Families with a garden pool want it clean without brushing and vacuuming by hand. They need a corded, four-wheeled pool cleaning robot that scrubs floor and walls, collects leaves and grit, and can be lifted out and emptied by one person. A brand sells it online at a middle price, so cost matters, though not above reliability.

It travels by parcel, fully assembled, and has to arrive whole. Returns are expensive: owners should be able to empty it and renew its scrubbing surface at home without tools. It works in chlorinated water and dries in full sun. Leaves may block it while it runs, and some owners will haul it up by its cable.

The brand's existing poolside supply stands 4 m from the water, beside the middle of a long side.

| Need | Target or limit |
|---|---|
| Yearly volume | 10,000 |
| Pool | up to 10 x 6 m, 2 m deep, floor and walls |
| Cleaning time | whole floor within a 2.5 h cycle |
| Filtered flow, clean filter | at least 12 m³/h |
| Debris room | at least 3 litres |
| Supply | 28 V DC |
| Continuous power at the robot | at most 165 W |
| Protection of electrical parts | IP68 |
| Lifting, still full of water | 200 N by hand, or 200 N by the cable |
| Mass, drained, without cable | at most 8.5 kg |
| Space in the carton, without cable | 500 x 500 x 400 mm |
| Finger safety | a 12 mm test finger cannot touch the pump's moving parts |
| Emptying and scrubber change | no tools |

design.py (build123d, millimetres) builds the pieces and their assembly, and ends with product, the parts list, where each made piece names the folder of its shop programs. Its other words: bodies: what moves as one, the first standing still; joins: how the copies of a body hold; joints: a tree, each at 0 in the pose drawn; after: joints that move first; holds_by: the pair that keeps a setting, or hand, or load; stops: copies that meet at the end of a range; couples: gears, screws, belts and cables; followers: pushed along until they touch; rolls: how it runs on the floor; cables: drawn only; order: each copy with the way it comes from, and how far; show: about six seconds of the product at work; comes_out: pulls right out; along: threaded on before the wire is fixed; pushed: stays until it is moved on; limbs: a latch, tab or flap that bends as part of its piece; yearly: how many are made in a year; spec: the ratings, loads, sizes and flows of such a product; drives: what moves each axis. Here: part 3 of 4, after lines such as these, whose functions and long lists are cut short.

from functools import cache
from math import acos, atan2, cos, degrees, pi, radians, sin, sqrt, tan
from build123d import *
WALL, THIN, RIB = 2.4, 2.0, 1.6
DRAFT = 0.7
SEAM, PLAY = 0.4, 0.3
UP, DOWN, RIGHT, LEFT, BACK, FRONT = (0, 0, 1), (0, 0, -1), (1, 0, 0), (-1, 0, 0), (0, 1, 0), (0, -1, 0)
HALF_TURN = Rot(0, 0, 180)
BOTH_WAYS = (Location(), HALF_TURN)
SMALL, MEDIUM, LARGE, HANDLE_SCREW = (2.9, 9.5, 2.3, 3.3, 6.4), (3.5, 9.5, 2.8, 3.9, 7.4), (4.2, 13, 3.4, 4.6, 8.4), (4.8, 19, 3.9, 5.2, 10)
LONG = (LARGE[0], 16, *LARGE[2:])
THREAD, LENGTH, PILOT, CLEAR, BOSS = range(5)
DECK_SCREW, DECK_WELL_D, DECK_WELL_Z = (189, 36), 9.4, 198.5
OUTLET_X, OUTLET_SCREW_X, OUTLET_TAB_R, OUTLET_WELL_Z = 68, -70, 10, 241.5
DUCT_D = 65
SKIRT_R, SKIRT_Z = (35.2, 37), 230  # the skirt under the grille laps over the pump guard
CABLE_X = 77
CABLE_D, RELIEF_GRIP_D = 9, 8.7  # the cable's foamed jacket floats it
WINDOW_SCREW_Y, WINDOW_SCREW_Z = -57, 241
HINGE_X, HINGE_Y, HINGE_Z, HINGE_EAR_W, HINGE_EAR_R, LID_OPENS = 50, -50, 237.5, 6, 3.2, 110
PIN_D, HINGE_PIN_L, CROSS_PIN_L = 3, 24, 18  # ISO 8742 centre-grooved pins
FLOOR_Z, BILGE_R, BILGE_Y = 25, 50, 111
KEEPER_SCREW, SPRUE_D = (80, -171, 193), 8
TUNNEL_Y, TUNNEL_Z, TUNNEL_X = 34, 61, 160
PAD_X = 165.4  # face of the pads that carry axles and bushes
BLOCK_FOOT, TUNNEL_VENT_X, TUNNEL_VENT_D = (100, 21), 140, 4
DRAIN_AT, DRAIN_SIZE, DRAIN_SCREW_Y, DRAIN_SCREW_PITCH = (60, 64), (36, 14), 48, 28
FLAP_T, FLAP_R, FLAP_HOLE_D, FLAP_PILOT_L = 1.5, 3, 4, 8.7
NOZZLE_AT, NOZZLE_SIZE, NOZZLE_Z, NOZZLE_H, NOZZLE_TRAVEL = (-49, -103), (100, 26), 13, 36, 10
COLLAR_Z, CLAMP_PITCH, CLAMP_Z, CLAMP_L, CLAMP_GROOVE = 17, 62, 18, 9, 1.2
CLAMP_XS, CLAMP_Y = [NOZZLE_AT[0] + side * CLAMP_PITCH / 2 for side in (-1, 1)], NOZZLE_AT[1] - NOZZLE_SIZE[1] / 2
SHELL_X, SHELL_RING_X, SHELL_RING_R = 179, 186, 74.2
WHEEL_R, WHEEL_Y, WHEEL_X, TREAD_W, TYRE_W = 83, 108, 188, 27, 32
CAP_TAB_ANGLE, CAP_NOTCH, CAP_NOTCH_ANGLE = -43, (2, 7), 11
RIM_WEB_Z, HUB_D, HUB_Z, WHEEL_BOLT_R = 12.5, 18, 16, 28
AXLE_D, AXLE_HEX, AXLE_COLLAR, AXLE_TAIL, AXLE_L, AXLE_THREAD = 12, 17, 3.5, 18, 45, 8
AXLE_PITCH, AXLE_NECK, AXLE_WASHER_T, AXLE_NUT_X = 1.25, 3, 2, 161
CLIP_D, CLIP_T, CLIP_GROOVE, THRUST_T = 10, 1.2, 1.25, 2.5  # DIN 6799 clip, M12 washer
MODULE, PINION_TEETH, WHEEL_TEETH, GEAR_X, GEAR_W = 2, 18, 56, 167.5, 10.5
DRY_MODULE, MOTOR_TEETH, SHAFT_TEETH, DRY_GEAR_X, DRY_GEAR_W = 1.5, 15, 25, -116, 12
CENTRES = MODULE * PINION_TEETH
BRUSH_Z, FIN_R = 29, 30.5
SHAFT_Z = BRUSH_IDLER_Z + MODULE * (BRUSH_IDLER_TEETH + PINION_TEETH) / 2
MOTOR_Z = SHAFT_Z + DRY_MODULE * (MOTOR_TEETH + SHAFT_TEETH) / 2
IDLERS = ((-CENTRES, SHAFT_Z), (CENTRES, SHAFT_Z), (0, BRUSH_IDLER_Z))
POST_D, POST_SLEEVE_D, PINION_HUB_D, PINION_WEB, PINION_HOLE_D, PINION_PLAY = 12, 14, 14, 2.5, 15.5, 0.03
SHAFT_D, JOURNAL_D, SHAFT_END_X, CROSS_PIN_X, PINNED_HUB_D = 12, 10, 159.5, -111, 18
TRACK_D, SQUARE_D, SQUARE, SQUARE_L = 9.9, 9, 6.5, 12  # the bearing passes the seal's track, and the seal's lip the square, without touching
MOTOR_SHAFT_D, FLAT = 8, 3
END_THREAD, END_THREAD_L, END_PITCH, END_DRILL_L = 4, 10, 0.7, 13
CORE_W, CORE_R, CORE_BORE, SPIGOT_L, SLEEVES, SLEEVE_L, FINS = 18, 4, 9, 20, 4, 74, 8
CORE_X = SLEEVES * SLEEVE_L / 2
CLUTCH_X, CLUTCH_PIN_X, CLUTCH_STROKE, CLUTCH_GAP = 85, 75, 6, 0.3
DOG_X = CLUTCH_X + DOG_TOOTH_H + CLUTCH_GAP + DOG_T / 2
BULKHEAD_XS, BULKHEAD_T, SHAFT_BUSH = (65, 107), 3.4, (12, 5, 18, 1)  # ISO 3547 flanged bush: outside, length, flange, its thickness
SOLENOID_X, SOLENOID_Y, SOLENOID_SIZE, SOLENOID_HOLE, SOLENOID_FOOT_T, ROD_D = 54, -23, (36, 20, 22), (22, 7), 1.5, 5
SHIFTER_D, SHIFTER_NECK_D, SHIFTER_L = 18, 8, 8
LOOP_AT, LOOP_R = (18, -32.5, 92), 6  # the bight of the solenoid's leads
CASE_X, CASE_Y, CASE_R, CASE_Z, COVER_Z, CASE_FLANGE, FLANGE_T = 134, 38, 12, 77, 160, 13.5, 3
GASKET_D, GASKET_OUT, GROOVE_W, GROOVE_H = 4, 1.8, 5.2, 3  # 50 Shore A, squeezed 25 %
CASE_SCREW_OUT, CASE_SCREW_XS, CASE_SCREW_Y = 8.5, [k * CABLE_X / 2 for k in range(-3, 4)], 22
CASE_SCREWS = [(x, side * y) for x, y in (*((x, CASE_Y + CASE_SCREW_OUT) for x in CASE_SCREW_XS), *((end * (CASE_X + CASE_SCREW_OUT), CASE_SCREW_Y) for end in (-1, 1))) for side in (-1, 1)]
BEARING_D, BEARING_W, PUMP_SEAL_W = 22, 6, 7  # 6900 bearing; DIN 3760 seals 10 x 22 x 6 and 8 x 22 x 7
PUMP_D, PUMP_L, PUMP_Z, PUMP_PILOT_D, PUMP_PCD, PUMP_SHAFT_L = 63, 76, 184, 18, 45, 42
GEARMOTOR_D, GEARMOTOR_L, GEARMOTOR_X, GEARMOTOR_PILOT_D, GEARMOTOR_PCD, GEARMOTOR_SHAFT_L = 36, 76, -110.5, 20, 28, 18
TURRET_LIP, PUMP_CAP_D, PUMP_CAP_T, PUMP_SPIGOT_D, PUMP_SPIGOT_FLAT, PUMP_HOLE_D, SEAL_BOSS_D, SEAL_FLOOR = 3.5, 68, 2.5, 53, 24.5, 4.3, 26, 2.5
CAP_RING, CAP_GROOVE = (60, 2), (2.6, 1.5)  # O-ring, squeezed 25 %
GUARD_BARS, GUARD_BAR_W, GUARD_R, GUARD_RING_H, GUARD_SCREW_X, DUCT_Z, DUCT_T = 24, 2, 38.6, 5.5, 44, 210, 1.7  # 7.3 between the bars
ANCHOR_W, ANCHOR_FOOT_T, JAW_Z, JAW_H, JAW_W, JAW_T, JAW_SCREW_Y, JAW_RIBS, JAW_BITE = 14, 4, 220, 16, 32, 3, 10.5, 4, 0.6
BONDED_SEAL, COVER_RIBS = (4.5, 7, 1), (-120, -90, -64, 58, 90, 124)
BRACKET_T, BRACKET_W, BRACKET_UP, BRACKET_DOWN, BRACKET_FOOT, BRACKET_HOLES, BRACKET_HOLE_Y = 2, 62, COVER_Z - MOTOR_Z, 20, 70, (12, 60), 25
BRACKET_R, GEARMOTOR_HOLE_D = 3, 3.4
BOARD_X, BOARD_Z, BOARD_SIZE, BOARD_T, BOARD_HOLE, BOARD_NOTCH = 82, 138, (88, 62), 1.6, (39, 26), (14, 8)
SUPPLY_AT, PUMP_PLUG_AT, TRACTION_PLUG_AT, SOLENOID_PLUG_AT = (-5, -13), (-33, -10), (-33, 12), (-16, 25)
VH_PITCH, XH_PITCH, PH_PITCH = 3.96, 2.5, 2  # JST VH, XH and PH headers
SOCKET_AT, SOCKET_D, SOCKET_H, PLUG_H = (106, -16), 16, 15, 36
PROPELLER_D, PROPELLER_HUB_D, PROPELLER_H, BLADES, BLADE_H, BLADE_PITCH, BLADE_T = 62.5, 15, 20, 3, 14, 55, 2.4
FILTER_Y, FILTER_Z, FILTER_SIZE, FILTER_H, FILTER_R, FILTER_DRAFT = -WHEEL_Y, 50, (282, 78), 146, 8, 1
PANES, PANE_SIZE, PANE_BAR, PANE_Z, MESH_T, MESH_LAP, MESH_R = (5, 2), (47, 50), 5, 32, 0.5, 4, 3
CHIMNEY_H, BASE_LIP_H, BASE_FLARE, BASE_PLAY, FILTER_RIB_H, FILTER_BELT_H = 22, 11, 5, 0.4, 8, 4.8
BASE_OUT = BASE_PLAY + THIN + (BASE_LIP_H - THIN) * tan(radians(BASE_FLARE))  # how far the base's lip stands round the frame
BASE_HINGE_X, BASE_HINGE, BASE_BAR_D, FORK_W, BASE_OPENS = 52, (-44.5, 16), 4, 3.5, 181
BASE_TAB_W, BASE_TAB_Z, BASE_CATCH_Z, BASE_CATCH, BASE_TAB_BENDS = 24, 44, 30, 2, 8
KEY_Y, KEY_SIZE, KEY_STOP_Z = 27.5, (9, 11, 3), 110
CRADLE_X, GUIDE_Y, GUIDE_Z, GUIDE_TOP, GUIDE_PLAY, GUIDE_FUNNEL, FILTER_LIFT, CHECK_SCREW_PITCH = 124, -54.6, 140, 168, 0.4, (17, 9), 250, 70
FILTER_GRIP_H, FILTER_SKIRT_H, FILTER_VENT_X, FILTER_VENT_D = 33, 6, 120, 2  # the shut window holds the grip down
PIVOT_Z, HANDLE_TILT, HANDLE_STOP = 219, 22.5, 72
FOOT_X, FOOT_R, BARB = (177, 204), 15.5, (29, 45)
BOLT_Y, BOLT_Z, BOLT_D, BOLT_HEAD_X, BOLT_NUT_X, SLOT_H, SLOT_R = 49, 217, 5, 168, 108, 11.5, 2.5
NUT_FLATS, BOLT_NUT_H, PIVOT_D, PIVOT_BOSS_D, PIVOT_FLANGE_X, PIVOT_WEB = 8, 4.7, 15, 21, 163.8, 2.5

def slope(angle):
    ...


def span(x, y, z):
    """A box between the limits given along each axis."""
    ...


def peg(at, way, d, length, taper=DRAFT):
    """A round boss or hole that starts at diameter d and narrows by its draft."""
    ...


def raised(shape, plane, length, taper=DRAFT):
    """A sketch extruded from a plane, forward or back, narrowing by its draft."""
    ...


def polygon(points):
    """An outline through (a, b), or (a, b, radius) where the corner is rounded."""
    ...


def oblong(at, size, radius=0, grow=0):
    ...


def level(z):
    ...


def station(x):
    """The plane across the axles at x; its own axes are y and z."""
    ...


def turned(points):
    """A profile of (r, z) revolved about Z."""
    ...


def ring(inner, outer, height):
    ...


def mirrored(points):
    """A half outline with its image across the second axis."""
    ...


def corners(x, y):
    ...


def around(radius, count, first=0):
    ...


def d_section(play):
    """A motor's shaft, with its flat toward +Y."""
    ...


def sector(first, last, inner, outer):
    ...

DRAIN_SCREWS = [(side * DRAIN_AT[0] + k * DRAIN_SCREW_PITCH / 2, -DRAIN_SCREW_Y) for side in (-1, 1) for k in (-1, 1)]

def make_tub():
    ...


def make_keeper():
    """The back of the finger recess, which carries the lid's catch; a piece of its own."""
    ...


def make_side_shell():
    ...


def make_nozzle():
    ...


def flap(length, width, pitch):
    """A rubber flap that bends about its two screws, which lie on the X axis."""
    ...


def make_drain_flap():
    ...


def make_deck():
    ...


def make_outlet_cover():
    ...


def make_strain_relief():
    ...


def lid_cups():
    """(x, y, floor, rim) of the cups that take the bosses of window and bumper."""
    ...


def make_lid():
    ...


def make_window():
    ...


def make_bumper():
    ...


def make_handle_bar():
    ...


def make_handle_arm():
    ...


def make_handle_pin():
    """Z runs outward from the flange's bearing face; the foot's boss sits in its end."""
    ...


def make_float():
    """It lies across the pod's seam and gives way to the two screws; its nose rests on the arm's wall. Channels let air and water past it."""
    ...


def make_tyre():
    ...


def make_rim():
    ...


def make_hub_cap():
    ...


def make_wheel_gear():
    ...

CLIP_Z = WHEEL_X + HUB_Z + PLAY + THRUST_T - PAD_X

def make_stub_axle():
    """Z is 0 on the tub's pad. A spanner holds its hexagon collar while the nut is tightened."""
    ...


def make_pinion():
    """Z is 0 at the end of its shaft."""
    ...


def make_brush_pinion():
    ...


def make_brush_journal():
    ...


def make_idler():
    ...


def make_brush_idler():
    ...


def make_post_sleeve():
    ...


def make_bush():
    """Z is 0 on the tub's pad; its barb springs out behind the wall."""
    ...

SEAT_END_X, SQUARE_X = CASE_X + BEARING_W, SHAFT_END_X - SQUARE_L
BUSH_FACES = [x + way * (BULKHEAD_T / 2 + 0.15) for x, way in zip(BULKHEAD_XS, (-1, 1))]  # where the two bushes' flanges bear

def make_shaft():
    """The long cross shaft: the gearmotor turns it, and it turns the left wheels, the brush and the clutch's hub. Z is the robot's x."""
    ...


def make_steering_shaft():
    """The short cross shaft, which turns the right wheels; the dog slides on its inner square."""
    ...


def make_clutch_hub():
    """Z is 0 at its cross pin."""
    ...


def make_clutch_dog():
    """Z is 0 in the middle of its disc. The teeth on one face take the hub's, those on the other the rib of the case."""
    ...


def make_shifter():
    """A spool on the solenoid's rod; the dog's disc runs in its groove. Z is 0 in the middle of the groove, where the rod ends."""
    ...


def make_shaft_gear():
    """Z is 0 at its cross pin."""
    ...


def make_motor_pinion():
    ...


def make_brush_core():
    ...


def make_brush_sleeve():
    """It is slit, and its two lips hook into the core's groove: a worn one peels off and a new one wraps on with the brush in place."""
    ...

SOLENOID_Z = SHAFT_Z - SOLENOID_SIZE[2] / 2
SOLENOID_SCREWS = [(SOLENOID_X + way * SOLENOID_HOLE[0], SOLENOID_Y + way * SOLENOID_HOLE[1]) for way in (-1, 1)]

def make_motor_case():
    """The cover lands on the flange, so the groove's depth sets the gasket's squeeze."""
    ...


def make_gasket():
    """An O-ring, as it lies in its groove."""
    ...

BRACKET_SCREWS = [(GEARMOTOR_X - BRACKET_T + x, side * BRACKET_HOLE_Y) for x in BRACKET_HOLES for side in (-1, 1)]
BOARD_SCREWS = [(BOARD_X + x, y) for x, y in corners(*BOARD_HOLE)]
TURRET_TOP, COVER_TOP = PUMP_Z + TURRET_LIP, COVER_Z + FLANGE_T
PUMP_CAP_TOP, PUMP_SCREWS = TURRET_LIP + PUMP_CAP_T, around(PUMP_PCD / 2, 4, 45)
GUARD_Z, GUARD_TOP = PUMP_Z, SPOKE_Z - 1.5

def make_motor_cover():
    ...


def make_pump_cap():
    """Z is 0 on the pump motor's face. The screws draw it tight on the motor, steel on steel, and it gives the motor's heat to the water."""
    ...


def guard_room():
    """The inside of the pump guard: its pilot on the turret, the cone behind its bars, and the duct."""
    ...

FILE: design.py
def make_pump_guard():
    """The propeller's duct, centred on the pump's own turret; the bars that carry it keep fingers out."""
    r, foot, top = DUCT_D / 2 + 0.1 + DUCT_T, GUARD_Z + GUARD_RING_H, SKIRT_Z - 3
    with BuildPart() as bars:
        bar = raised(oblong((r + 2, 0), (6, GUARD_BAR_W)), level(foot - 1), top - foot + 1, 0.5)
        add([bar.rotate(Axis.Z, 360 * (k + 0.5) / GUARD_BARS) for k in range(GUARD_BARS)])
        add(turned([(0, GUARD_Z), (GUARD_R - 0.2, GUARD_Z), (GUARD_R - 1.2, DUCT_Z), (r - 0.5, top), (0, top)]), mode=Mode.INTERSECT)
    with BuildPart() as guard:
        add([peg((0, 0, GUARD_Z), UP, 2 * GUARD_R, GUARD_RING_H), peg((0, 0, DUCT_Z), UP, 2 * r, GUARD_TOP - DUCT_Z, 0.6), bars.part])
        with BuildSketch(level(GUARD_Z)):
            SlotCenterToCenter(2 * GUARD_SCREW_X, 10)
            with GridLocations(2 * GUARD_SCREW_X, 0, 2, 1):
                Circle(MEDIUM[CLEAR] / 2, mode=Mode.SUBTRACT)
        extrude(amount=WALL)
        add(guard_room(), mode=Mode.SUBTRACT)
    return guard.part


def jaw(way):
    """Half of the cable's clamp, on one side of x = 0: a ribbed trough between two screws."""
    face = Plane((0, 0, 0), x_dir=BACK, z_dir=(way, 0, 0))
    r, pitch = CABLE_D / 2, JAW_H / JAW_RIBS
    ribs = [(r - bite, (k + 0.5) * pitch - JAW_H / 2 + z) for k in range(JAW_RIBS) for bite, z in ((0, -1), (JAW_BITE, -0.4), (JAW_BITE, 0.4), (0, 1))]
    with BuildPart() as half:
        Cylinder(r + WALL, JAW_H)
        add(span((-JAW_T, JAW_T), (-JAW_W / 2, JAW_W / 2), (-JAW_H / 2, JAW_H / 2)))
        add(raised(oblong((0, 0), (JAW_W, JAW_H), 1), face, JAW_H), mode=Mode.INTERSECT)
        add(turned([(0, -JAW_H), (r, -JAW_H), *ribs, (r, JAW_H), (0, JAW_H)]), mode=Mode.SUBTRACT)
    return half.part


def make_cable_anchor():
    """An A-frame on two of the cover's screws, which takes the cable's pull ahead of the plug. X is 0 on the cable."""
    screw, cheek, toe = CASE_Y + CASE_SCREW_OUT, JAW_W / 2 + PLAY, CASE_Y + CASE_FLANGE
    heel, low, high = screw - LARGE[BOSS] / 2 - 1, JAW_Z - JAW_H / 2, JAW_Z + JAW_H / 2
    leg = [(toe, COVER_TOP), (toe, COVER_TOP + ANCHOR_FOOT_T), (heel, COVER_TOP + ANCHOR_FOOT_T, 1), (cheek + JAW_T, low), (cheek + JAW_T, high), (cheek, high), (cheek, low - 1), (heel - 1.6, COVER_TOP)]
    with BuildPart() as anchor:
        add([Pos(0, 0, JAW_Z) * jaw(-1), *(span((-JAW_T, 0), (side * (cheek - 2), side * (cheek + 1)), (low, high)) for side in (-1, 1))])
        for side in (-1, 1):
            add([raised(polygon([(side * y, *rest) for y, *rest in leg]), station(0), way * ANCHOR_W / 2, 0.5) for way in (-1, 1)])
            add(peg((-1, side * JAW_SCREW_Y, JAW_Z), LEFT, LARGE[BOSS], LARGE[LENGTH] - JAW_T - 1))
            add(peg((0, side * JAW_SCREW_Y, JAW_Z), LEFT, LARGE[PILOT], LARGE[LENGTH], 0.5), mode=Mode.SUBTRACT)
            with BuildSketch(level(COVER_TOP - 1)):
                with Locations((ANCHOR_W / 2, side * screw)):
                    SlotCenterToCenter(ANCHOR_W, LARGE[CLEAR])
            extrude(amount=ANCHOR_FOOT_T + 2, mode=Mode.SUBTRACT)
    return anchor.part


def make_cable_clamp():
    with BuildPart() as clamp:
        add(jaw(1))
        add([peg((0, side * JAW_SCREW_Y, 0), RIGHT, LARGE[CLEAR], JAW_T, 0) for side in (-1, 1)], mode=Mode.SUBTRACT)
    return clamp.part

def make_motor_bracket():
    """The gearmotor's axis is Z and its face lies on z = 0. The long foot lies flat on the cover and leads the motor's heat into it."""
    t, half = BRACKET_T, BRACKET_W / 2
    with BuildPart() as bracket:
        with BuildSketch(station(-half)):
            add(polygon([(-BRACKET_DOWN, -t), (BRACKET_UP, -t, 2 * t), (BRACKET_UP, BRACKET_FOOT - t), (BRACKET_UP - t, BRACKET_FOOT - t), (BRACKET_UP - t, 0, t), (-BRACKET_DOWN, 0)]))
        extrude(amount=BRACKET_W)
        fillet(bracket.edges().filter_by(Axis.Z).group_by(Axis.Y)[0] + bracket.edges().filter_by(Axis.Y).group_by(Axis.Z)[-1], BRACKET_R)
        with BuildSketch():
            Circle(GEARMOTOR_PILOT_D / 2 + 0.1)
            with PolarLocations(GEARMOTOR_PCD / 2, 4, 45):
                Circle(GEARMOTOR_HOLE_D / 2)
        extrude(amount=-t, mode=Mode.SUBTRACT)
        add([peg((side * BRACKET_HOLE_Y, BRACKET_UP, z - t), FRONT, MEDIUM[CLEAR], t, 0) for z in BRACKET_HOLES for side in (-1, 1)], mode=Mode.SUBTRACT)
    return bracket.part


def helicoid(first, last, z0, z1, inner, outer):
    """A sector between two angles at z0 that winds clockwise up to z1 at the blades' pitch."""
    return Solid.extrude_linear_with_rotation((level(z0) * sector(-first, -last, inner, outer)).face(), (0, 0, z0), (0, 0, z1 - z0), -360 * (z1 - z0) / BLADE_PITCH)


BLADE_SWEEP, BLADE_Z = 360 * BLADE_H / BLADE_PITCH, 3


def blade_plan():
    """The sector that one blade covers."""
    return raised(polygon([(0, 0), *((50 * cos(radians(a)), -50 * sin(radians(a))) for a in (BLADE_SWEEP, BLADE_SWEEP / 2, 0))]), level(-5), PROPELLER_H + 10, 0)


def make_propeller():
    """It throws the water upward when it turns anticlockwise, seen from above."""
    r, seat, thick = PROPELLER_HUB_D / 2, PROPELLER_H - 3, 360 * BLADE_T / BLADE_PITCH
    with BuildPart() as propeller:
        add(turned([(0, 0), (r, 0), (r - 0.17, PROPELLER_H - 1.5), (r - 1.7, PROPELLER_H), (0, PROPELLER_H)]))
        lead = 360 * 2 / BLADE_PITCH
        blade = helicoid(-lead - thick / 2, -lead + thick / 2, BLADE_Z - 2, BLADE_Z + BLADE_H + 2, r - 1.5, PROPELLER_D / 2) & blade_plan()
        add([blade.rotate(Axis.Z, 360 * k / BLADES) for k in range(BLADES)])
        add(raised(d_section(0.02), level(seat), -seat, -0.5), mode=Mode.SUBTRACT)
        add([peg((0, 0, seat - 1), UP, 3.3, 5, 0), peg((0, 0, PROPELLER_H), DOWN, 6.75, 1.9, 45), peg((0, 0, 0), UP, MOTOR_SHAFT_D + 1.2, 0.6, 45)], mode=Mode.SUBTRACT)
    return propeller.part


def make_control_board():
    with BuildPart() as board:
        with BuildSketch():
            RectangleRounded(*BOARD_SIZE, 3)
            with Locations((SUPPLY_AT[0], -BOARD_SIZE[1] / 2)):  # the supply leads pass here
                RectangleRounded(BOARD_NOTCH[0], 2 * BOARD_NOTCH[1], 2, mode=Mode.SUBTRACT)
            with Locations(*corners(*BOARD_HOLE)):
                Circle(1.6, mode=Mode.SUBTRACT)
            for at, angle, pitch, pins, d in ((SUPPLY_AT, 0, VH_PITCH, 2, 1.7), (PUMP_PLUG_AT, 90, VH_PITCH, 3, 1.7), (TRACTION_PLUG_AT, 90, XH_PITCH, 2, 1), (SOLENOID_PLUG_AT, 0, PH_PITCH, 2, 0.75)):
                with Locations(Location(at, angle)), GridLocations(pitch, 0, pins, 1):
                    Circle(d / 2, mode=Mode.SUBTRACT)
        extrude(amount=BOARD_T)
    return board.part


# Filters. Z is 0 under the base.

def filter_form(inset, top):
    return raised(oblong((0, 0), FILTER_SIZE, FILTER_R, -inset + THIN * slope(FILTER_DRAFT)), level(0), top, FILTER_DRAFT)


def filter_wall():
    """The inner face of the frame's front wall; Z points into the wall."""
    return Pos(0, THIN - FILTER_SIZE[1] / 2, THIN) * Rot(90 - FILTER_DRAFT, 0, 0)


PANE_FIELD = [count * (size + PANE_BAR) - PANE_BAR for count, size in zip(PANES, PANE_SIZE)]
MESH_PLACE = filter_wall() * Pos(0, PANE_Z + PANE_FIELD[1] / 2, 0)
FILTER_MOUTH = (NOZZLE_AT[0], NOZZLE_AT[1] - FILTER_Y)
CHECK_SCREW_Y = FILTER_MOUTH[1] + NOZZLE_SIZE[1] / 2 + MEDIUM[BOSS] / 2 + 0.8
CHECK_SCREWS = [(FILTER_MOUTH[0] + k * CHECK_SCREW_PITCH / 2, CHECK_SCREW_Y) for k in (-1, 1)]


def make_filter_mesh():
    with BuildPart() as mesh:
        with BuildSketch():
            RectangleRounded(PANE_FIELD[0] + 2 * MESH_LAP, PANE_FIELD[1] + 2 * MESH_LAP, MESH_R)
        extrude(amount=MESH_T)
    return mesh.part


def filter_panes():
    with BuildSketch() as panes:
        with GridLocations(PANE_SIZE[0] + PANE_BAR, PANE_SIZE[1] + PANE_BAR, *PANES):
            RectangleRounded(*PANE_SIZE, 3)
    return raised(panes.sketch, Plane(MESH_PLACE * Pos(0, 0, MESH_T / 2)), 4, 0)


def filter_ribs():
    """Ribs on the bars of the front wall, which water presses outward, and a belt that runs in the tub's guides."""
    outside, low, pitch = MESH_PLACE * Pos(0, 0, THIN - 0.5), BASE_LIP_H + 2 - PANE_Z - PANE_FIELD[1] / 2, PANE_SIZE[0] + PANE_BAR
    high = PANE_FIELD[1] / 2 + 1.5
    with BuildPart() as ribs:
        add([raised(oblong(((k - PANES[0] / 2) * pitch, (low + high) / 2), (WALL, high - low)), Plane(outside), FILTER_RIB_H + 0.5, 1) for k in range(1, PANES[0])])
        add(raised(oblong((0, 0), (PANE_FIELD[0] + 2, THIN)), Plane(outside), FILTER_BELT_H + 0.5, 2))
    return ribs.part


def hinge_plane(x):
    return Plane(Pos(0, *BASE_HINGE) * station(x).location)


def base_fork(x):
    """The base's bar snaps into it from the front."""
    r, reach = BASE_BAR_D / 2, BASE_HINGE[0] + FILTER_SIZE[1] / 2
    with BuildSketch() as fork:
        Circle(r + 2.8)
        Polygon((0, -r - 2.8), (1 - reach, -r - 2.5), (1 - reach, r + 6), (0, r + 2.8), align=None)
        Circle(r + 0.1, mode=Mode.SUBTRACT)
        Polygon((0, r - 0.1), (-r, r - 0.1), (-r - 3, r + 2), (-r - 3, -r - 2), (-r, 0.1 - r), (0, 0.1 - r), align=None, mode=Mode.SUBTRACT)
    return raised(fork.sketch, hinge_plane(x - FORK_W), 2 * FORK_W, 0) & raised(oblong((x, BASE_HINGE[1]), (FORK_W, 30)), Plane.XZ.offset(FILTER_SIZE[1] / 2 - 2), 15, 0.6)


BASE_TAB_Y = FILTER_SIZE[1] / 2 + BASE_OUT - THIN


def base_catch():
    """Two ramps on the rear wall; the base's tab rides over them and hangs on their tops."""
    wall, tip = FILTER_SIZE[1] / 2 - 1.5, BASE_TAB_Y + BASE_CATCH + PLAY
    ramp = polygon([(wall, BASE_CATCH_Z - 12), (tip, BASE_CATCH_Z - 1), (tip, BASE_CATCH_Z - 0.05), (wall, BASE_CATCH_Z)])
    return [raised(ramp, station(x - WALL / 2), WALL, 0) for x in (-3.5, 3.5)]


def filter_grip(length=20):
    return raised(oblong((0, FILTER_H + 14), (76, 22), 7), Plane.XZ.offset(-2), length, 0)


def make_filter_frame():
    with BuildPart() as frame:
        add(filter_form(0, FILTER_H))
        fillet(frame.faces().sort_by(Axis.Z)[-1].edges(), 4)
        add(raised(oblong((0, 0), (100, 3)), level(FILTER_H - 1), FILTER_GRIP_H + 2, 0.6) & raised(polygon(mirrored([(52, FILTER_H - 2), (45, FILTER_H + FILTER_GRIP_H, 8)])), Plane.XZ.offset(-5), 10, 0))
        with BuildPart(mode=Mode.SUBTRACT) as room:
            add(filter_form(THIN, FILTER_H - THIN))
            fillet(room.faces().sort_by(Axis.Z)[-1].edges(), 4 - THIN)
        split(bisect_by=level(THIN))
        add([peg((x, 0, FILTER_H + 1), DOWN, FILTER_VENT_D, THIN + 2, 2) for x in (-FILTER_VENT_X, FILTER_VENT_X)], mode=Mode.SUBTRACT)  # air cannot pass the wet mesh
        add([filter_grip(), *(filter_panes().moved(way) for way in BOTH_WAYS)], mode=Mode.SUBTRACT)
        add([*(filter_ribs().moved(way) for way in BOTH_WAYS), *(base_fork(side * BASE_HINGE_X) for side in (-1, 1)), *base_catch()])
        add([make_filter_mesh().moved(way * MESH_PLACE) for way in BOTH_WAYS], mode=Mode.SUBTRACT)
    return frame.part


def chimney(grow, z0, z1):
    return raised(oblong(FILTER_MOUTH, NOZZLE_SIZE, 5, grow), level(z0), z1 - z0)


def tab_line():
    """(y, z) up the inner face of the base's tab, which flares for the thumb."""
    return [(BASE_TAB_Y, BASE_LIP_H - 0.1), (BASE_TAB_Y + PLAY, BASE_CATCH_Z + 4), (BASE_TAB_Y + 4.5, BASE_TAB_Z)]


def tab_eye():
    return span((-5.5, 5.5), (BASE_TAB_Y - 0.5, BASE_TAB_Y + 10), (BASE_CATCH_Z - 7, BASE_CATCH_Z + 0.1))


def make_filter_base():
    """Its lip stands round the frame and holds the walls in. It hangs on two bars at the front; a thumb on the tab at the rear lets it drop open."""
    bar, (key_l, key_w, key_t) = BASE_BAR_D / 2, KEY_SIZE
    flare, lip = THIN * slope(BASE_FLARE), BASE_HINGE[0] + FILTER_SIZE[1] / 2 + BASE_OUT - THIN / 2
    with BuildSketch() as cheek:
        Circle(bar + 1.2)
        Polygon((-bar - 1.2, 0), (-lip - 0.4, 2 - BASE_HINGE[1]), (0.6 - lip, 2 - BASE_HINGE[1]), (0.6 - lip, BASE_LIP_H - BASE_HINGE[1]), (bar + 1.2, 0), align=None)
    with BuildPart() as base:
        add(raised(oblong((0, 0), FILTER_SIZE, FILTER_R, BASE_PLAY + THIN - flare), level(0), BASE_LIP_H, -BASE_FLARE))
        add(raised(oblong((FILTER_SIZE[0] / 2 + BASE_OUT + key_l / 2 - 2, KEY_Y), (key_l + 4, key_w), 2), level(BASE_LIP_H), -key_t, 0))  # the key against turning it round
        for x in (-BASE_HINGE_X, BASE_HINGE_X):
            out = FORK_W / 2 + PLAY
            add([raised(cheek.sketch, hinge_plane(x + side * out), side * THIN, 0) for side in (-1, 1)])
            add(peg((x - out, *BASE_HINGE), RIGHT, BASE_BAR_D, 2 * out, 0))
        add(raised(oblong((0, 0), FILTER_SIZE, FILTER_R, BASE_PLAY), level(THIN), BASE_LIP_H - THIN, -BASE_FLARE), mode=Mode.SUBTRACT)
        tab = raised(polygon([*tab_line(), *((y + THIN, z) for y, z in reversed(tab_line()))]), station(-BASE_TAB_W), 2 * BASE_TAB_W, 0)
        add(tab & raised(polygon(mirrored([(BASE_TAB_W / 2, BASE_LIP_H - 1), (BASE_TAB_W / 2 - 2, BASE_TAB_Z, 4)])), Plane.XZ, -FILTER_SIZE[1], 0))
        add(tab_eye(), mode=Mode.SUBTRACT)
        add(chimney(THIN, 1, CHIMNEY_H))
        add(raised(oblong(FILTER_MOUTH, NOZZLE_SIZE, 5, PLAY + WALL + THIN + 0.6), level(1), -FILTER_SKIRT_H - 1))  # a skirt laps over the tub's collar
        add(raised(oblong(FILTER_MOUTH, NOZZLE_SIZE, 5, PLAY + WALL), level(0), -FILTER_SKIRT_H - 1, -12), mode=Mode.SUBTRACT)
        for x, y in CHECK_SCREWS:
            add(peg((x, y, CHIMNEY_H), DOWN, MEDIUM[BOSS], CHIMNEY_H - 1, -DRAFT))
            add([peg((x, y, CHIMNEY_H), DOWN, MEDIUM[PILOT], FLAP_PILOT_L, 0.5), peg((x, y, -FILTER_SKIRT_H), UP, 4.4, FILTER_SKIRT_H + CHIMNEY_H - FLAP_PILOT_L - THIN)], mode=Mode.SUBTRACT)
        add(chimney(0, -1, CHIMNEY_H + 1), mode=Mode.SUBTRACT)
    return base.part


def make_check_flap():
    return flap(NOZZLE_SIZE[0] + 8, NOZZLE_SIZE[1] + 14, CHECK_SCREW_PITCH)


# Bought parts

def make_tapping_screw(size):
    d, length = size[THREAD], size[LENGTH]
    with BuildPart() as screw:
        add(turned([(0, -length), (0.1 * d, -length), (d / 2, 0.8 * d - length), (d / 2, 0), (0.95 * d, 0), (0.95 * d, 0.48 * d), (0.62 * d, 0.83 * d), (0, 0.83 * d)]))
        with Locations(Pos(0, 0, 0.83 * d), Location((0, 0, 0.83 * d), 90)):
            Box(d, 0.2 * d, 0.8 * d, mode=Mode.SUBTRACT)
    return screw.part


def make_pan_screw(d, length):
    head, high = {3: (2.8, 2.4), 4: (4, 3.1)}[d]
    with BuildPart() as screw:
        add(turned([(0, -length), (0.38 * d, -length), (d / 2, 0.12 * d - length), (d / 2, 0), (head, 0), (head, 0.45 * high), (0.6 * head, high), (0, high)]))
        with Locations(Pos(0, 0, high), Location((0, 0, high), 90)):
            Box(d, 0.2 * d, high, mode=Mode.SUBTRACT)
    return screw.part


def make_socket_screw(profile, key, top, depth):
    with BuildPart() as screw:
        add(turned(profile))
        with BuildSketch(level(top)):
            RegularPolygon(key / 2, 6, major_radius=False)
        extrude(amount=-depth, mode=Mode.SUBTRACT)
    return screw.part


def make_nut(d, flats, height, collar=0):
    with BuildPart() as nut:
        with BuildSketch():
            RegularPolygon(flats / 2, 6, major_radius=False)
        extrude(amount=height)
        if collar:
            add(peg((0, 0, height), UP, flats - 0.8, collar, 20))
        add(peg((0, 0, 0), UP, d, height + collar, 0), mode=Mode.SUBTRACT)
    return nut.part


def make_clip():
    with BuildPart() as clip:
        with BuildSketch():
            Circle(CLIP_D)
            Circle(CLIP_D / 2, mode=Mode.SUBTRACT)
            Polygon((0, -4.3), (11, -4.3), (11, 4.3), (0, 4.3), align=None, mode=Mode.SUBTRACT)
        extrude(amount=CLIP_T)
    return clip.part


def make_pin(length):
    """The ridges thrown up by its three grooves are drawn as a swelling."""
    half = [(0, 0), (1.2, 0), (PIN_D / 2, 0.8), (PIN_D / 2, length / 2 - 3), (PIN_D / 2 + 0.04, length / 2 - 2.5)]
    return turned([*half, *((r, length - z) for r, z in reversed(half))])


def make_shaft_seal(d, width):
    """Its open side, with the spring lip, faces the water at +Z; the room between its two lips is packed with grease."""
    r, lip = BEARING_D / 2, d / 2 - 0.15
    return turned([(lip, 0), (r, 0), (r, width), (r - 1.6, width), (r - 1.6, 2), (lip + 2.2, 2), (lip + 2.2, width - 1), (lip + 0.8, width - 1), (lip, width - 2), (lip + 0.8, 2.6), (lip + 0.8, 1.2), (lip, 0.6)])


def make_shaft_bush():
    """Its flange bears on z = 0."""
    outside, length, flange, t = SHAFT_BUSH
    r, bore = outside / 2 + 0.03, JOURNAL_D / 2 + 0.03
    return turned([(bore, t - length), (r - 0.4, t - length), (r, t - length + 0.5), (r, 0), (flange / 2, 0), (flange / 2, t), (bore + 0.3, t), (bore, t - 0.3)])


def make_solenoid():
    """It pushes along +X; its return spring is inside."""
    length, width, height = SOLENOID_SIZE
    with BuildPart() as solenoid:
        Box(*SOLENOID_SIZE)
        with BuildSketch(level(-height / 2)):
            Rectangle(2 * SOLENOID_HOLE[0] + 8, width)
            with Locations(Vector(SOLENOID_HOLE), -Vector(SOLENOID_HOLE)):
                Circle(SMALL[CLEAR] / 2, mode=Mode.SUBTRACT)
        extrude(amount=SOLENOID_FOOT_T)
        add([peg((4 - length / 2, 0, 0), RIGHT, 2 * ROD_D + 0.1, length - 8, 0), peg((0, 0, 0), RIGHT, ROD_D + 0.1, length, 0)], mode=Mode.SUBTRACT)
    return solenoid.part


def make_solenoid_plunger():
    length, tip = SOLENOID_SIZE[0], DOG_X - SOLENOID_X
    with BuildPart() as plunger:
        add([peg((4 - length / 2, 0, 0), RIGHT, 2 * ROD_D, length - 8 - CLUTCH_STROKE, 0), peg((0, 0, 0), RIGHT, ROD_D, tip, 0)])
        add(peg((tip, 0, 0), LEFT, 3, 8, 0), mode=Mode.SUBTRACT)
    return plunger.part


def make_pump_motor():
    """The face is z = 0, the can below."""
    r, shaft = PUMP_D / 2, MOTOR_SHAFT_D / 2 + 0.05
    with BuildPart() as motor:
        add(turned([(shaft, 2), (PUMP_PILOT_D / 2, 2), (PUMP_PILOT_D / 2, 0), (r - 1, 0), (r, -1), (r, 2 - PUMP_L), (r - 2, -PUMP_L), (0, -PUMP_L), (0, 2 - PUMP_L), (shaft, 2 - PUMP_L),
                    (shaft, 9 - PUMP_L), (21, 9 - PUMP_L), (21, -10), (shaft, -10)]))
        add([peg((x, y, 0), DOWN, 4, 8, 0) for x, y in PUMP_SCREWS], mode=Mode.SUBTRACT)
    return motor.part


def make_pump_rotor():
    r = MOTOR_SHAFT_D / 2
    with BuildPart() as rotor:
        add(turned([(0, 2.2 - PUMP_L), (r, 2.2 - PUMP_L), (r, 9.3 - PUMP_L), (9, 9.3 - PUMP_L), (9, 20 - PUMP_L), (20.5, 23 - PUMP_L), (20.5, -14), (9, -10.3), (r, -10.3), (r, PUMP_SHAFT_L), (0, PUMP_SHAFT_L)]))
        add([span((-r, r), (FLAT, r), (PUMP_SHAFT_L - PROPELLER_H + 2.5, PUMP_SHAFT_L)), peg((0, 0, PUMP_SHAFT_L), DOWN, 3, 9, 0)], mode=Mode.SUBTRACT)
    return rotor.part


def make_gearmotor():
    r, shaft = GEARMOTOR_D / 2, MOTOR_SHAFT_D / 2 + 0.05
    with BuildPart() as motor:
        add(turned([(shaft, 2), (GEARMOTOR_PILOT_D / 2, 2), (GEARMOTOR_PILOT_D / 2, 0), (r, 0), (r, -26), (r - 0.6, -26), (r - 0.6, -28), (r, -28), (r, 3 - GEARMOTOR_L), (7, 3 - GEARMOTOR_L), (7, -GEARMOTOR_L), (0, -GEARMOTOR_L),
                    (0, -15), (9, -15), (9, -9.8), (shaft, -9.8)]))
        add([peg((x, y, 0), DOWN, 3, 6, 0) for x, y in around(GEARMOTOR_PCD / 2, 4, 45)], mode=Mode.SUBTRACT)
    return motor.part


def make_gearmotor_shaft():
    r = MOTOR_SHAFT_D / 2
    with BuildPart() as shaft:
        add(turned([(0, -14.8), (8.8, -14.8), (8.8, -10), (r, -10), (r, GEARMOTOR_SHAFT_L - 0.5), (r - 0.5, GEARMOTOR_SHAFT_L), (0, GEARMOTOR_SHAFT_L)]))
        add(span((-r, r), (FLAT, r), (GEARMOTOR_X - DRY_GEAR_X, GEARMOTOR_SHAFT_L)), mode=Mode.SUBTRACT)
    return shaft.part


def make_socket():
    """The flange bears on z = 0, with a groove for its O-ring."""
    r = SOCKET_D / 2
    return turned([(0, -16), (6, -16), (6, -9), (r, -9), (r, 0), (r + 0.9, 0), (r + 0.9, 1.2), (r + 3, 1.2), (r + 3, 0), (r + 4.5, 0), (r + 4.5, 3), (r, 3), (r, SOCKET_H), (r - 2, SOCKET_H), (r - 2, 5), (0, 5)])


def make_plug():
    """The sealed plug on the end of the floating cable; z is 0 at the socket's mouth."""
    r = SOCKET_D / 2
    return turned([(0, 5.5 - SOCKET_H), (r - 2.1, 5.5 - SOCKET_H), (r - 2.1, 0), (r, 0), (r, -10), (r + 3, -10), (r + 3, 5), (r + 1, 7), (r + 1, PLUG_H - 22), (r - 1.5, PLUG_H - 10), (0, PLUG_H - 10)])


def make_connector(width, depth, height):
    with BuildPart() as connector:
        Box(width, depth, height, align=(Align.CENTER, Align.CENTER, Align.MIN))
        with Locations((0, depth / 2, height * 0.6)):  # the latch that keys it
            Box(width / 2, 1.6, height / 2)
    return connector.part


# Places

def driven(at, way):
    """A screw whose head bears at this point and whose shank points that way."""
    return Plane(at, z_dir=-Vector(way)).location


def axle(x, y, z):
    """Z points to the right along an axle, and +Y upward."""
    return Pos(x, y, z) * Plane.YZ.location


def wheel_phase(y):
    """The turn at which a wheel gear's tooth lies in its idler's gap."""
    toward = degrees(atan2(WHEEL_R - SHAFT_Z, y - CENTRES * y / WHEEL_Y))
    pitch = 360 / WHEEL_TEETH
    phase = toward + 180 + pitch / 2 + (toward - 90 - 180 / PINION_TEETH) * PINION_TEETH / WHEEL_TEETH
    return phase + round((CAP_TAB_ANGLE - phase) / pitch) * pitch


HANDLE = Location((0, 0, PIVOT_Z), (-HANDLE_TILT, 0, 0))
AXLES = [(way, y) for way in BOTH_WAYS for y in (-WHEEL_Y, WHEEL_Y)]
WHEELS = [way * axle(WHEEL_X, y, WHEEL_R) * Rot(0, 0, wheel_phase(y)) for way, y in AXLES]
STUBS = [way * axle(PAD_X, y, WHEEL_R) for way, y in AXLES]
SHAFT_ENDS = [way * axle(SHAFT_END_X, 0, SHAFT_Z) for way in BOTH_WAYS]
POSTS = [*(way * axle(PAD_X, y, z) for way in BOTH_WAYS for y, z in IDLERS[:2]), HALF_TURN * axle(PAD_X, *IDLERS[2])]
SOLENOID = Pos(SOLENOID_X, SOLENOID_Y, SHAFT_Z)
FILTERS = [way * Pos(0, FILTER_Y, FILTER_Z) for way in BOTH_WAYS]
GEARMOTOR = HALF_TURN * axle(-GEARMOTOR_X, 0, MOTOR_Z)
BOARD = Location((BOARD_X, 0, BOARD_Z), (180, 0, 0))
PROPELLER_Z = PUMP_Z + PUMP_SHAFT_L - PROPELLER_H + 3
COVER_SCREWS, ANCHOR_SCREWS = ([at for at in CASE_SCREWS if (at[0] == CABLE_X) == anchor] for anchor in (False, True))
CONNECTORS = {"Supply connector": (SUPPLY_AT, (7.9, 8.5, 16.5)), "Pump connector": (PUMP_PLUG_AT, (11.8, 8.5, 16.5)), "Traction connector": (TRACTION_PLUG_AT, (7.4, 5.8, 9.8)),
              "Solenoid connector": (SOLENOID_PLUG_AT, (5.9, 4.5, 8))}

if __name__ == "__main__":
    small, medium, large, long, handle_screw = (make_tapping_screw(size) for size in (SMALL, MEDIUM, LARGE, LONG, HANDLE_SCREW))
    m3, m4, pump_screw, hinge_pin, cross_pin = make_pan_screw(3, 6), make_pan_screw(4, 10), make_pan_screw(4, 12), make_pin(HINGE_PIN_L), make_pin(CROSS_PIN_L)
    seal, shaft_bush = make_shaft_seal(TRACK_D, BEARING_W), make_shaft_bush()
    float_screw = make_socket_screw([(0, -70), (1.9, -70), (2.5, -69.4), (2.5, 0), (4.25, 0), (4.25, 4.5), (3.85, 5), (0, 5)], 4, 5, 2.7)
    propeller_screw = make_socket_screw([(0, -10), (1.2, -10), (1.5, -9.7), (1.5, -1.86), (3.36, 0), (0, 0)], 2, 0, 1.3)
    keeper, shell, nozzle, drain_flap, lid, window, bumper = make_keeper(), make_side_shell(), make_nozzle(), make_drain_flap(), make_lid(), make_window(), make_bumper()
    arm, handle_pin, float_core, float_nut = make_handle_arm(), make_handle_pin(), make_float(), make_nut(BOLT_D, NUT_FLATS, BOLT_NUT_H, 1.5)
    tyre, rim, cap, wheel_gear, stub_axle, clip = make_tyre(), make_rim(), make_hub_cap(), make_wheel_gear(), make_stub_axle(), make_clip()
    axle_nut, axle_washer, thrust_washer, bonded_seal = make_nut(AXLE_THREAD, 13, 6.8, 2.4), ring(8.4, 24, AXLE_WASHER_T), ring(13, 24, THRUST_T), ring(*BONDED_SEAL)
    pinion, idler, post_sleeve, bush, sleeve = make_pinion(), make_idler(), make_post_sleeve(), make_bush(), make_brush_sleeve()
    inner_ring, outer_ring = ring(JOURNAL_D, 13.8, BEARING_W), ring(14.2, BEARING_D, BEARING_W)
    frame, mesh, base, check_flap = make_filter_frame(), make_filter_mesh(), make_filter_base(), make_check_flap()
    supply_connector, pump_connector, traction_connector, solenoid_connector = (make_connector(*size) for at, size in CONNECTORS.values())
    assembly = Compound(children=[
        Location() * make_tub(),  # Tub-1
        *[way * keeper for way in BOTH_WAYS],  # Keeper
        *[way * driven((side * KEEPER_SCREW[0], KEEPER_SCREW[1], KEEPER_SCREW[2] + THIN), DOWN) * medium for way in BOTH_WAYS for side in (-1, 1)],  # Keeper screw
        *[way * shell for way in BOTH_WAYS],  # Side shell
        *[way * driven((SHELL_X + WALL, y, z), LEFT) * large for way in BOTH_WAYS for y, z in IDLERS[:2]],  # Shell screw
        *[way * nozzle for way in BOTH_WAYS],  # Nozzle
        *[way * driven((x, CLAMP_Y + CLAMP_GROOVE - LARGE[LENGTH], CLAMP_Z), BACK) * large for way in BOTH_WAYS for x in CLAMP_XS],  # Clamp screw
        *[way * Pos(side * DRAIN_AT[0], -DRAIN_SCREW_Y, FLOOR_Z - FLAP_T) * drain_flap for way in BOTH_WAYS for side in (-1, 1)],  # Drain flap
        *[way * driven((x, y, FLOOR_Z - FLAP_T), UP) * medium for way in BOTH_WAYS for x, y in DRAIN_SCREWS],  # Drain screw
        Location() * make_deck(),  # Deck-1
        *[driven((x, y, DECK_WELL_Z), DOWN) * large for x, y in corners(*DECK_SCREW)],  # Deck screw
        Location() * make_outlet_cover(),  # Outlet cover-1
        driven((OUTLET_SCREW_X, 0, OUTLET_WELL_Z), DOWN) * medium,  # Outlet screw-1
        Pos(CABLE_X, 0, 0) * make_strain_relief(),  # Strain relief-1
        *[way * lid for way in BOTH_WAYS],  # Lid
        *[way * window for way in BOTH_WAYS],  # Window
        *[way * bumper for way in BOTH_WAYS],  # Bumper
        *[way * driven((0, WINDOW_SCREW_Y, WINDOW_SCREW_Z), DOWN) * medium for way in BOTH_WAYS],  # Window screw
        *[way * driven((x, y, floor - THIN), UP) * small for way in BOTH_WAYS for x, y, floor, top in lid_cups()],  # Lid screw
        *[way * axle(x - HINGE_PIN_L / 2, HINGE_Y, HINGE_Z) * hinge_pin for way in BOTH_WAYS for x in (-HINGE_X, HINGE_X)],  # Hinge pin
        HANDLE * make_handle_bar(),  # Handle bar-1
        *[HANDLE * way * arm for way in BOTH_WAYS],  # Handle arm
        *[HANDLE * way * float_core for way in BOTH_WAYS],  # Float
        *[HANDLE * way * driven((BOLT_HEAD_X, y, BOLT_Z), LEFT) * float_screw for way in BOTH_WAYS for y in (-BOLT_Y, BOLT_Y)],  # Float screw
        *[HANDLE * way * axle(BOLT_NUT_X, y, BOLT_Z) * Rot(180, 0, 0) * float_nut for way in BOTH_WAYS for y in (-BOLT_Y, BOLT_Y)],  # Float nut
        *[HANDLE * way * axle(PIVOT_FLANGE_X, 0, 0) * handle_pin for way in BOTH_WAYS],  # Handle pin
        *[HANDLE * way * driven((FOOT_X[0] - PIVOT_WEB, 0, 0), RIGHT) * handle_screw for way in BOTH_WAYS],  # Handle screw
        *[place * stub_axle for place in STUBS],  # Stub axle
        *[place * Pos(0, 0, AXLE_NUT_X - PAD_X - AXLE_WASHER_T) * axle_washer for place in STUBS],  # Axle washer
        *[place * Location((0, 0, AXLE_NUT_X - PAD_X - AXLE_WASHER_T), (180, 0, 0)) * axle_nut for place in STUBS],  # Axle nut
        *[place * Pos(0, 0, CLIP_Z - THRUST_T) * thrust_washer for place in STUBS],  # Thrust washer
        *[place * Location((0, 0, CLIP_Z), -90) * clip for place in STUBS],  # Axle clip
        *[place * wheel_gear for place in WHEELS],  # Wheel gear
        *[place * rim for place in WHEELS],  # Rim
        *[place * tyre for place in WHEELS],  # Tyre
        *[place * cap for place in WHEELS],  # Hub cap
        *[place * Pos(x, y, RIM_WEB_Z + WALL) * large for place in WHEELS for x, y in around(WHEEL_BOLT_R, 3)],  # Wheel screw
        *[place * post_sleeve for place in POSTS],  # Post sleeve
        *[place * idler for place in POSTS[:4]],  # Idler
        POSTS[4] * make_brush_idler(),  # Brush idler-1
        *[way * axle(PAD_X, 0, BRUSH_Z) * bush for way in BOTH_WAYS],  # Bush
        *[place * pinion for place in SHAFT_ENDS],  # Pinion
        *[place * Pos(0, 0, PINION_WEB) * m4 for place in SHAFT_ENDS],  # Pinion screw
        axle(CORE_X, 0, BRUSH_Z) * make_brush_journal(),  # Brush journal-1
        HALF_TURN * axle(CORE_X, 0, BRUSH_Z) * make_brush_pinion(),  # Brush pinion-1
        axle(0, 0, BRUSH_Z) * make_brush_core(),  # Brush core-1
        *[axle((k - SLEEVES / 2) * SLEEVE_L, 0, BRUSH_Z) * sleeve for k in range(SLEEVES)],  # Brush sleeve
        Location() * make_motor_case(),  # Motor case-1
        *[driven((x, y, TUNNEL_Z), UP) * large for x, y in corners(*BLOCK_FOOT)],  # Block screw
        axle(0, 0, SHAFT_Z) * make_shaft(),  # Shaft-1
        axle(0, 0, SHAFT_Z) * make_steering_shaft(),  # Steering shaft-1
        *[Plane((x, 0, SHAFT_Z), z_dir=way).location * shaft_bush for x, way in zip(BUSH_FACES, (LEFT, RIGHT))],  # Shaft bush
        axle(CROSS_PIN_X, 0, SHAFT_Z) * make_shaft_gear(),  # Shaft gear-1

        axle(CLUTCH_PIN_X, 0, SHAFT_Z) * make_clutch_hub(),  # Clutch hub-1
        *[Pos(x, 0, SHAFT_Z - CROSS_PIN_L / 2) * cross_pin for x in (CROSS_PIN_X, CLUTCH_PIN_X)],  # Cross pin
        axle(DOG_X, 0, SHAFT_Z) * make_clutch_dog(),  # Clutch dog-1
        SOLENOID * make_solenoid(),  # Solenoid-1
        SOLENOID * make_solenoid_plunger(),  # Solenoid plunger-1
        *[driven((x, y, SOLENOID_Z + SOLENOID_FOOT_T), DOWN) * small for x, y in SOLENOID_SCREWS],  # Solenoid screw
        axle(DOG_X, SOLENOID_Y, SHAFT_Z) * make_shifter(),  # Shifter-1
        driven((DOG_X + SHIFTER_L / 2, SOLENOID_Y, SHAFT_Z), LEFT) * make_pan_screw(3, 10),  # Shifter screw-1
        *[way * axle(CASE_X, 0, SHAFT_Z) * inner_ring for way in BOTH_WAYS],  # Bearing inner ring
        *[way * axle(CASE_X, 0, SHAFT_Z) * outer_ring for way in BOTH_WAYS],  # Bearing outer ring
        *[way * axle(SEAT_END_X + PLAY, 0, SHAFT_Z) * seal for way in BOTH_WAYS],  # Shaft seal
        Pos(0, 0, COVER_Z - GROOVE_H / 2) * make_gasket(),  # Gasket-1
        Location() * make_motor_cover(),  # Motor cover-1
        *[driven((x, y, COVER_TOP), DOWN) * large for x, y in COVER_SCREWS],  # Cover screw
        Pos(CABLE_X, 0, 0) * make_cable_anchor(),  # Cable anchor-1
        *[driven((x, y, COVER_TOP + ANCHOR_FOOT_T), DOWN) * long for x, y in ANCHOR_SCREWS],  # Anchor screw
        Pos(CABLE_X, 0, JAW_Z) * make_cable_clamp(),  # Cable clamp-1
        *[driven((CABLE_X + JAW_T, side * JAW_SCREW_Y, JAW_Z), LEFT) * large for side in (-1, 1)],  # Cable clamp screw
        Pos(0, 0, PUMP_Z) * make_pump_motor(),  # Pump motor-1
        Pos(0, 0, PUMP_Z) * make_pump_rotor(),  # Pump rotor-1
        Pos(0, 0, TURRET_TOP - CAP_GROOVE[1] / 2) * Solid.make_torus(sum(CAP_RING) / 2, CAP_RING[1] / 2),  # Cap ring-1
        Pos(0, 0, PUMP_Z) * make_pump_cap(),  # Pump cap-1
        Pos(0, 0, PUMP_Z + SEAL_FLOOR) * make_shaft_seal(MOTOR_SHAFT_D, PUMP_SEAL_W),  # Pump seal-1
        *[Pos(x, y, PUMP_Z + PUMP_CAP_TOP) * bonded_seal for x, y in PUMP_SCREWS],  # Bonded seal
        *[Pos(x, y, PUMP_Z + PUMP_CAP_TOP + BONDED_SEAL[2]) * pump_screw for x, y in PUMP_SCREWS],  # Pump screw
        Pos(0, 0, PROPELLER_Z) * make_propeller(),  # Propeller-1
        Pos(0, 0, PROPELLER_Z + PROPELLER_H) * propeller_screw,  # Propeller screw-1
        Location() * make_pump_guard(),  # Pump guard-1
        *[driven((side * GUARD_SCREW_X, 0, GUARD_Z + WALL), DOWN) * medium for side in (-1, 1)],  # Guard screw
        GEARMOTOR * Rot(0, 180, 0) * make_motor_bracket(),  # Motor bracket-1
        *[driven((x, y, COVER_Z - BRACKET_T), UP) * medium for x, y in BRACKET_SCREWS],  # Bracket screw
        GEARMOTOR * make_gearmotor(),  # Gearmotor-1
        GEARMOTOR * make_gearmotor_shaft(),  # Gearmotor shaft-1
        *[GEARMOTOR * Pos(x, y, BRACKET_T) * m3 for x, y in around(GEARMOTOR_PCD / 2, 4, 45)],  # Gearmotor screw
        GEARMOTOR * Pos(0, 0, GEARMOTOR_X - DRY_GEAR_X) * make_motor_pinion(),  # Motor pinion-1
        BOARD * make_control_board(),  # Control board-1
        *[driven((x, y, BOARD_Z - BOARD_T), UP) * small for x, y in BOARD_SCREWS],  # Board screw
        BOARD * Pos(*SUPPLY_AT, BOARD_T) * supply_connector,  # Supply connector-1
        BOARD * Location((*PUMP_PLUG_AT, BOARD_T), 90) * pump_connector,  # Pump connector-1
        BOARD * Location((*TRACTION_PLUG_AT, BOARD_T), 90) * traction_connector,  # Traction connector-1
        BOARD * Pos(*SOLENOID_PLUG_AT, BOARD_T) * solenoid_connector,  # Solenoid connector-1
        Pos(*SOCKET_AT, COVER_TOP) * make_socket(),  # Socket-1
        Pos(*SOCKET_AT, COVER_TOP + 0.6) * Solid.make_torus(9.75, 0.75),  # Socket ring-1
        Pos(*SOCKET_AT, COVER_Z - 4) * make_nut(SOCKET_D, 20, 4),  # Socket nut-1
        Pos(*SOCKET_AT, COVER_TOP + SOCKET_H) * make_plug(),  # Cable plug-1
        *[place * frame for place in FILTERS],  # Filter frame
        *[place * way * MESH_PLACE * mesh for place in FILTERS for way in BOTH_WAYS],  # Filter mesh
        *[place * base for place in FILTERS],  # Filter base
        *[place * Pos(FILTER_MOUTH[0], CHECK_SCREW_Y, CHIMNEY_H) * check_flap for place in FILTERS],  # Check flap
        *[place * Pos(x, y, CHIMNEY_H + FLAP_T) * medium for place in FILTERS for x, y in CHECK_SCREWS],  # Flap screw
    ])


def named(name, *numbers):
    return [f"{name}-{n}" for n in numbers]


def run(name, first, last):
    return named(name, *range(first, last + 1))


def put(copies, way, travel, **more):
    return {"put": [copies] if isinstance(copies, str) else copies, "from": list(way), "travel": travel, **more}


def group(name, first, *steps):
    return {"group": name, "steps": [{"put": [first]}, *steps]}


def made(name, material, finish, **more):
    return {name: {"folder": name.lower().replace(" ", "_"), "material": material, "finish": finish, **more}}


def bought(article, *names, **more):
    return {name: {"bought": article, **more} for name in names}


def thread(male, d, pitch, start, end):
    return {"male": male, "d": d, "pitch": pitch, "from": list(start), "to": list(end)}


def end_thread(way):
    return thread(False, END_THREAD, END_PITCH, (0, 0, way * SHAFT_END_X), (0, 0, way * (SHAFT_END_X - END_THREAD_L)))


def hinge(name, at, axis=RIGHT, **more):
    return {"name": name, "type": "hinge", "on": "frame", "moves": name, "at": list(at), "axis": list(axis), **more}


def lead(d, colour, *points):
    return {"d": d, "finish": colour + " rubber", "through": [["frame", list(at), list(way)] for at, way in points]}


def service_loop(k):
    """The way of a solenoid lead, k beside the middle of the pair. It hangs in a loop, and so reaches the board while the cover is off."""
    (x, y, z), (plug_x, plug_y), r, end = LOOP_AT, SOLENOID_XY, LOOP_R, SOLENOID_Z + SOLENOID_SIZE[2]
    out, back = PLUG_Z[3] - r, end + r - 1
    return [((plug_x + k, plug_y, PLUG_Z[3]), DOWN), ((plug_x - r, plug_y, out - k), LEFT), ((x, y, out - k), LEFT), ((x - r + k, y, out - r), DOWN),
            ((x - r + k, y, z), DOWN), ((x, y, z - r + k), RIGHT), ((x + r - k, y, z), UP), ((x + r - k, y, back - r), UP),
            ((x + 2 * r, y, back + k), RIGHT), ((SOLENOID_X - r + 1, plug_y, back + k), RIGHT), ((SOLENOID_X + k, plug_y, end), DOWN)]


GREY, BLUE, CHARCOAL, WHITE, CREAM, BLACK = "#74787b plastic", "#1a4fb0 plastic", "#393a3e plastic", "#ecebe4 plastic", "#d9d2bd plastic", "#1f2022 plastic"
STAINLESS = {"material": "stainless steel 316", "finish": "stainless steel"}
PUMP_NAME = "brushed DC motor 63 x 76, 24 V 110 W, 2800 rpm, ball bearings, ground stainless shaft, thermal cut-out"
GEARMOTOR_NAME = "brushed DC motor 36 x 76 with 19:1 gearhead, 24 V 25 W, 156 rpm, thermal cut-out"
SOLENOID_NAME = "push solenoid with return spring, 24 V 17 W at 25 % duty, 6 mm stroke"
ENDS = (("front", 1, 1), ("rear", 2, -1))
SIDES = ((1, RIGHT, LEFT), (2, LEFT, RIGHT))
# Each wheel: name, copy, side, end, and the idler that turns it
WHEEL_LIST = (("front right wheel", 1, 1, -1, 1), ("rear right wheel", 2, 1, 1, 2), ("rear left wheel", 3, -1, 1, 3), ("front left wheel", 4, -1, -1, 4))
GRIP_WAY = (0, sin(radians(HANDLE_TILT)), cos(radians(HANDLE_TILT)))
PLUG_Z = [BOARD_Z - BOARD_T - size[2] for at, size in CONNECTORS.values()]
SUPPLY_XY, PUMP_XY, TRACTION_XY, SOLENOID_XY = ((BOARD_X + at[0], -at[1]) for at, size in CONNECTORS.values())
PLUG_TOP, SLACK_XY = COVER_TOP + SOCKET_H + PLUG_H - 10, (125, 35)
OVER, BACK_UNDER = (Vector(end) - Vector(start) for start, end in ((SOCKET_AT, SLACK_XY), (SLACK_XY, (CABLE_X, 0))))
TRAIN_RATIO = SHAFT_TEETH / MOTOR_TEETH * WHEEL_TEETH / PINION_TEETH

product = {
    "name": "Pool cleaning robot",
    "yearly": 10000,
    "pieces": {
        **made("Tub", "ASA", GREY), **made("Keeper", "ASA", GREY), **made("Side shell", "ASA", CHARCOAL), **made("Nozzle", "ASA", CHARCOAL), **made("Drain flap", "rubber EPDM", "black rubber"),
        **made("Deck", "ASA", GREY), **made("Outlet cover", "ASA", GREY), **made("Strain relief", "rubber EPDM", "#a9acab plastic"),
        **made("Lid", "ASA", GREY), **made("Window", "PC", "#555b65 plastic"), **made("Bumper", "ASA", BLUE),  # the window is smoked and lets the dirt show
        **made("Handle bar", "ASA", BLUE), **made("Handle arm", "ASA", BLUE), **made("Float", "foam", WHITE), **made("Handle pin", "acetal (POM)", WHITE),
        **made("Stub axle", "stainless steel 316", "stainless steel", threads=[thread(True, AXLE_THREAD, AXLE_PITCH, (0, 0, -AXLE_TAIL), (0, 0, -AXLE_NECK))]),
        **made("Wheel gear", "acetal (POM)", BLACK), **made("Rim", "ASA", "#a9b0b5 plastic"), **made("Hub cap", "ASA", BLUE),
        **made("Tyre", "rubber EPDM", "#6d6668 plastic"),
        **made("Idler", "acetal (POM)", WHITE), **made("Brush idler", "acetal (POM)", WHITE), **made("Post sleeve", "stainless steel 316", "stainless steel"),
        **made("Bush", "HDPE", BLACK), **made("Pinion", "acetal (POM)", WHITE), **made("Brush pinion", "acetal (POM)", WHITE), **made("Brush journal", "acetal (POM)", WHITE),
        **made("Shaft", **STAINLESS, threads=[end_thread(-1)]), **made("Steering shaft", **STAINLESS, threads=[end_thread(1)]),
        **made("Clutch hub", "PA6", CREAM), **made("Clutch dog", "acetal (POM)", WHITE), **made("Shifter", "PA6", CREAM),
        **made("Brush core", "PVC", GREY), **made("Brush sleeve", "rubber EPDM", BLUE),
        **made("Motor case", "PP-GF30", BLACK), **made("Motor cover", "PP-GF30", BLACK), **made("Propeller", "PP-GF30", BLACK),
        **made("Pump cap", **STAINLESS), **made("Pump guard", "PP-GF30", BLACK), **made("Cable anchor", "PP-GF30", BLACK), **made("Cable clamp", "PP-GF30", BLACK),
        **made("Motor bracket", "aluminium 5052-H32", "aluminium"), **made("Shaft gear", "acetal (POM)", WHITE), **made("Motor pinion", "sintered stainless steel", "stainless steel"),
        **made("Control board", "FR4", "green"),
        **made("Filter frame", "PP", "#8f9498 plastic"), **made("Filter base", "PP", "#8f9498 plastic"), **made("Filter mesh", "fabric", "white fabric"), **made("Check flap", "rubber EPDM", "black rubber"),
        **bought("TAPPING 4.2x13", "Shell screw", "Clamp screw", "Deck screw", "Wheel screw", "Block screw", "Cover screw", "Cable clamp screw", **STAINLESS), **bought("TAPPING 4.2x16", "Anchor screw", **STAINLESS),
        **bought("TAPPING 3.5x9.5", "Keeper screw", "Drain screw", "Outlet screw", "Window screw", "Bracket screw", "Flap screw", "Guard screw", **STAINLESS),
        **bought("TAPPING 2.9x9.5", "Lid screw", "Board screw", "Solenoid screw", **STAINLESS), **bought("TAPPING 4.8x19", "Handle screw", **STAINLESS),
        **bought("ISO7045 M4x10", "Pinion screw", **STAINLESS), **bought("ISO7045 M4x12", "Pump screw", **STAINLESS), **bought("ISO10642 M3x10", "Propeller screw", **STAINLESS),  # with locking patches
        **bought("ISO7045 M3x6", "Gearmotor screw"), **bought("ISO7045 M3x10", "Shifter screw"),
        **bought("ISO4762 M5x70", "Float screw", **STAINLESS), **bought("ISO7040 M5", "Float nut", **STAINLESS),
        **bought("centre-grooved pin ISO 8742, 3 x 24", "Hinge pin", grams=1.3, **STAINLESS), **bought("centre-grooved pin ISO 8742, 3 x 18", "Cross pin", grams=1, **STAINLESS),
        **bought("large washer ISO 7093, 8.4 x 24 x 2", "Axle washer", grams=6.3, **STAINLESS), **bought("ISO7040 M8", "Axle nut", **STAINLESS), **bought("DIN6799 10", "Axle clip", **STAINLESS),
        **bought("NYLON M12", "Thrust washer"), **bought("BEARING 6900", "Bearing inner ring", "Bearing outer ring"), **bought("ORING 18x1.5", "Socket ring"), **bought("ORING 60x2", "Cap ring"),
        **bought("O-ring 210 x 4, EPDM 50 Shore A, laid in an oblong groove", "Gasket", material="rubber EPDM", finish="black rubber", grams=10),
        **bought("bonded seal M4, 4.5 x 7 x 1, stainless with EPDM lip", "Bonded seal", grams=0.2, **STAINLESS),
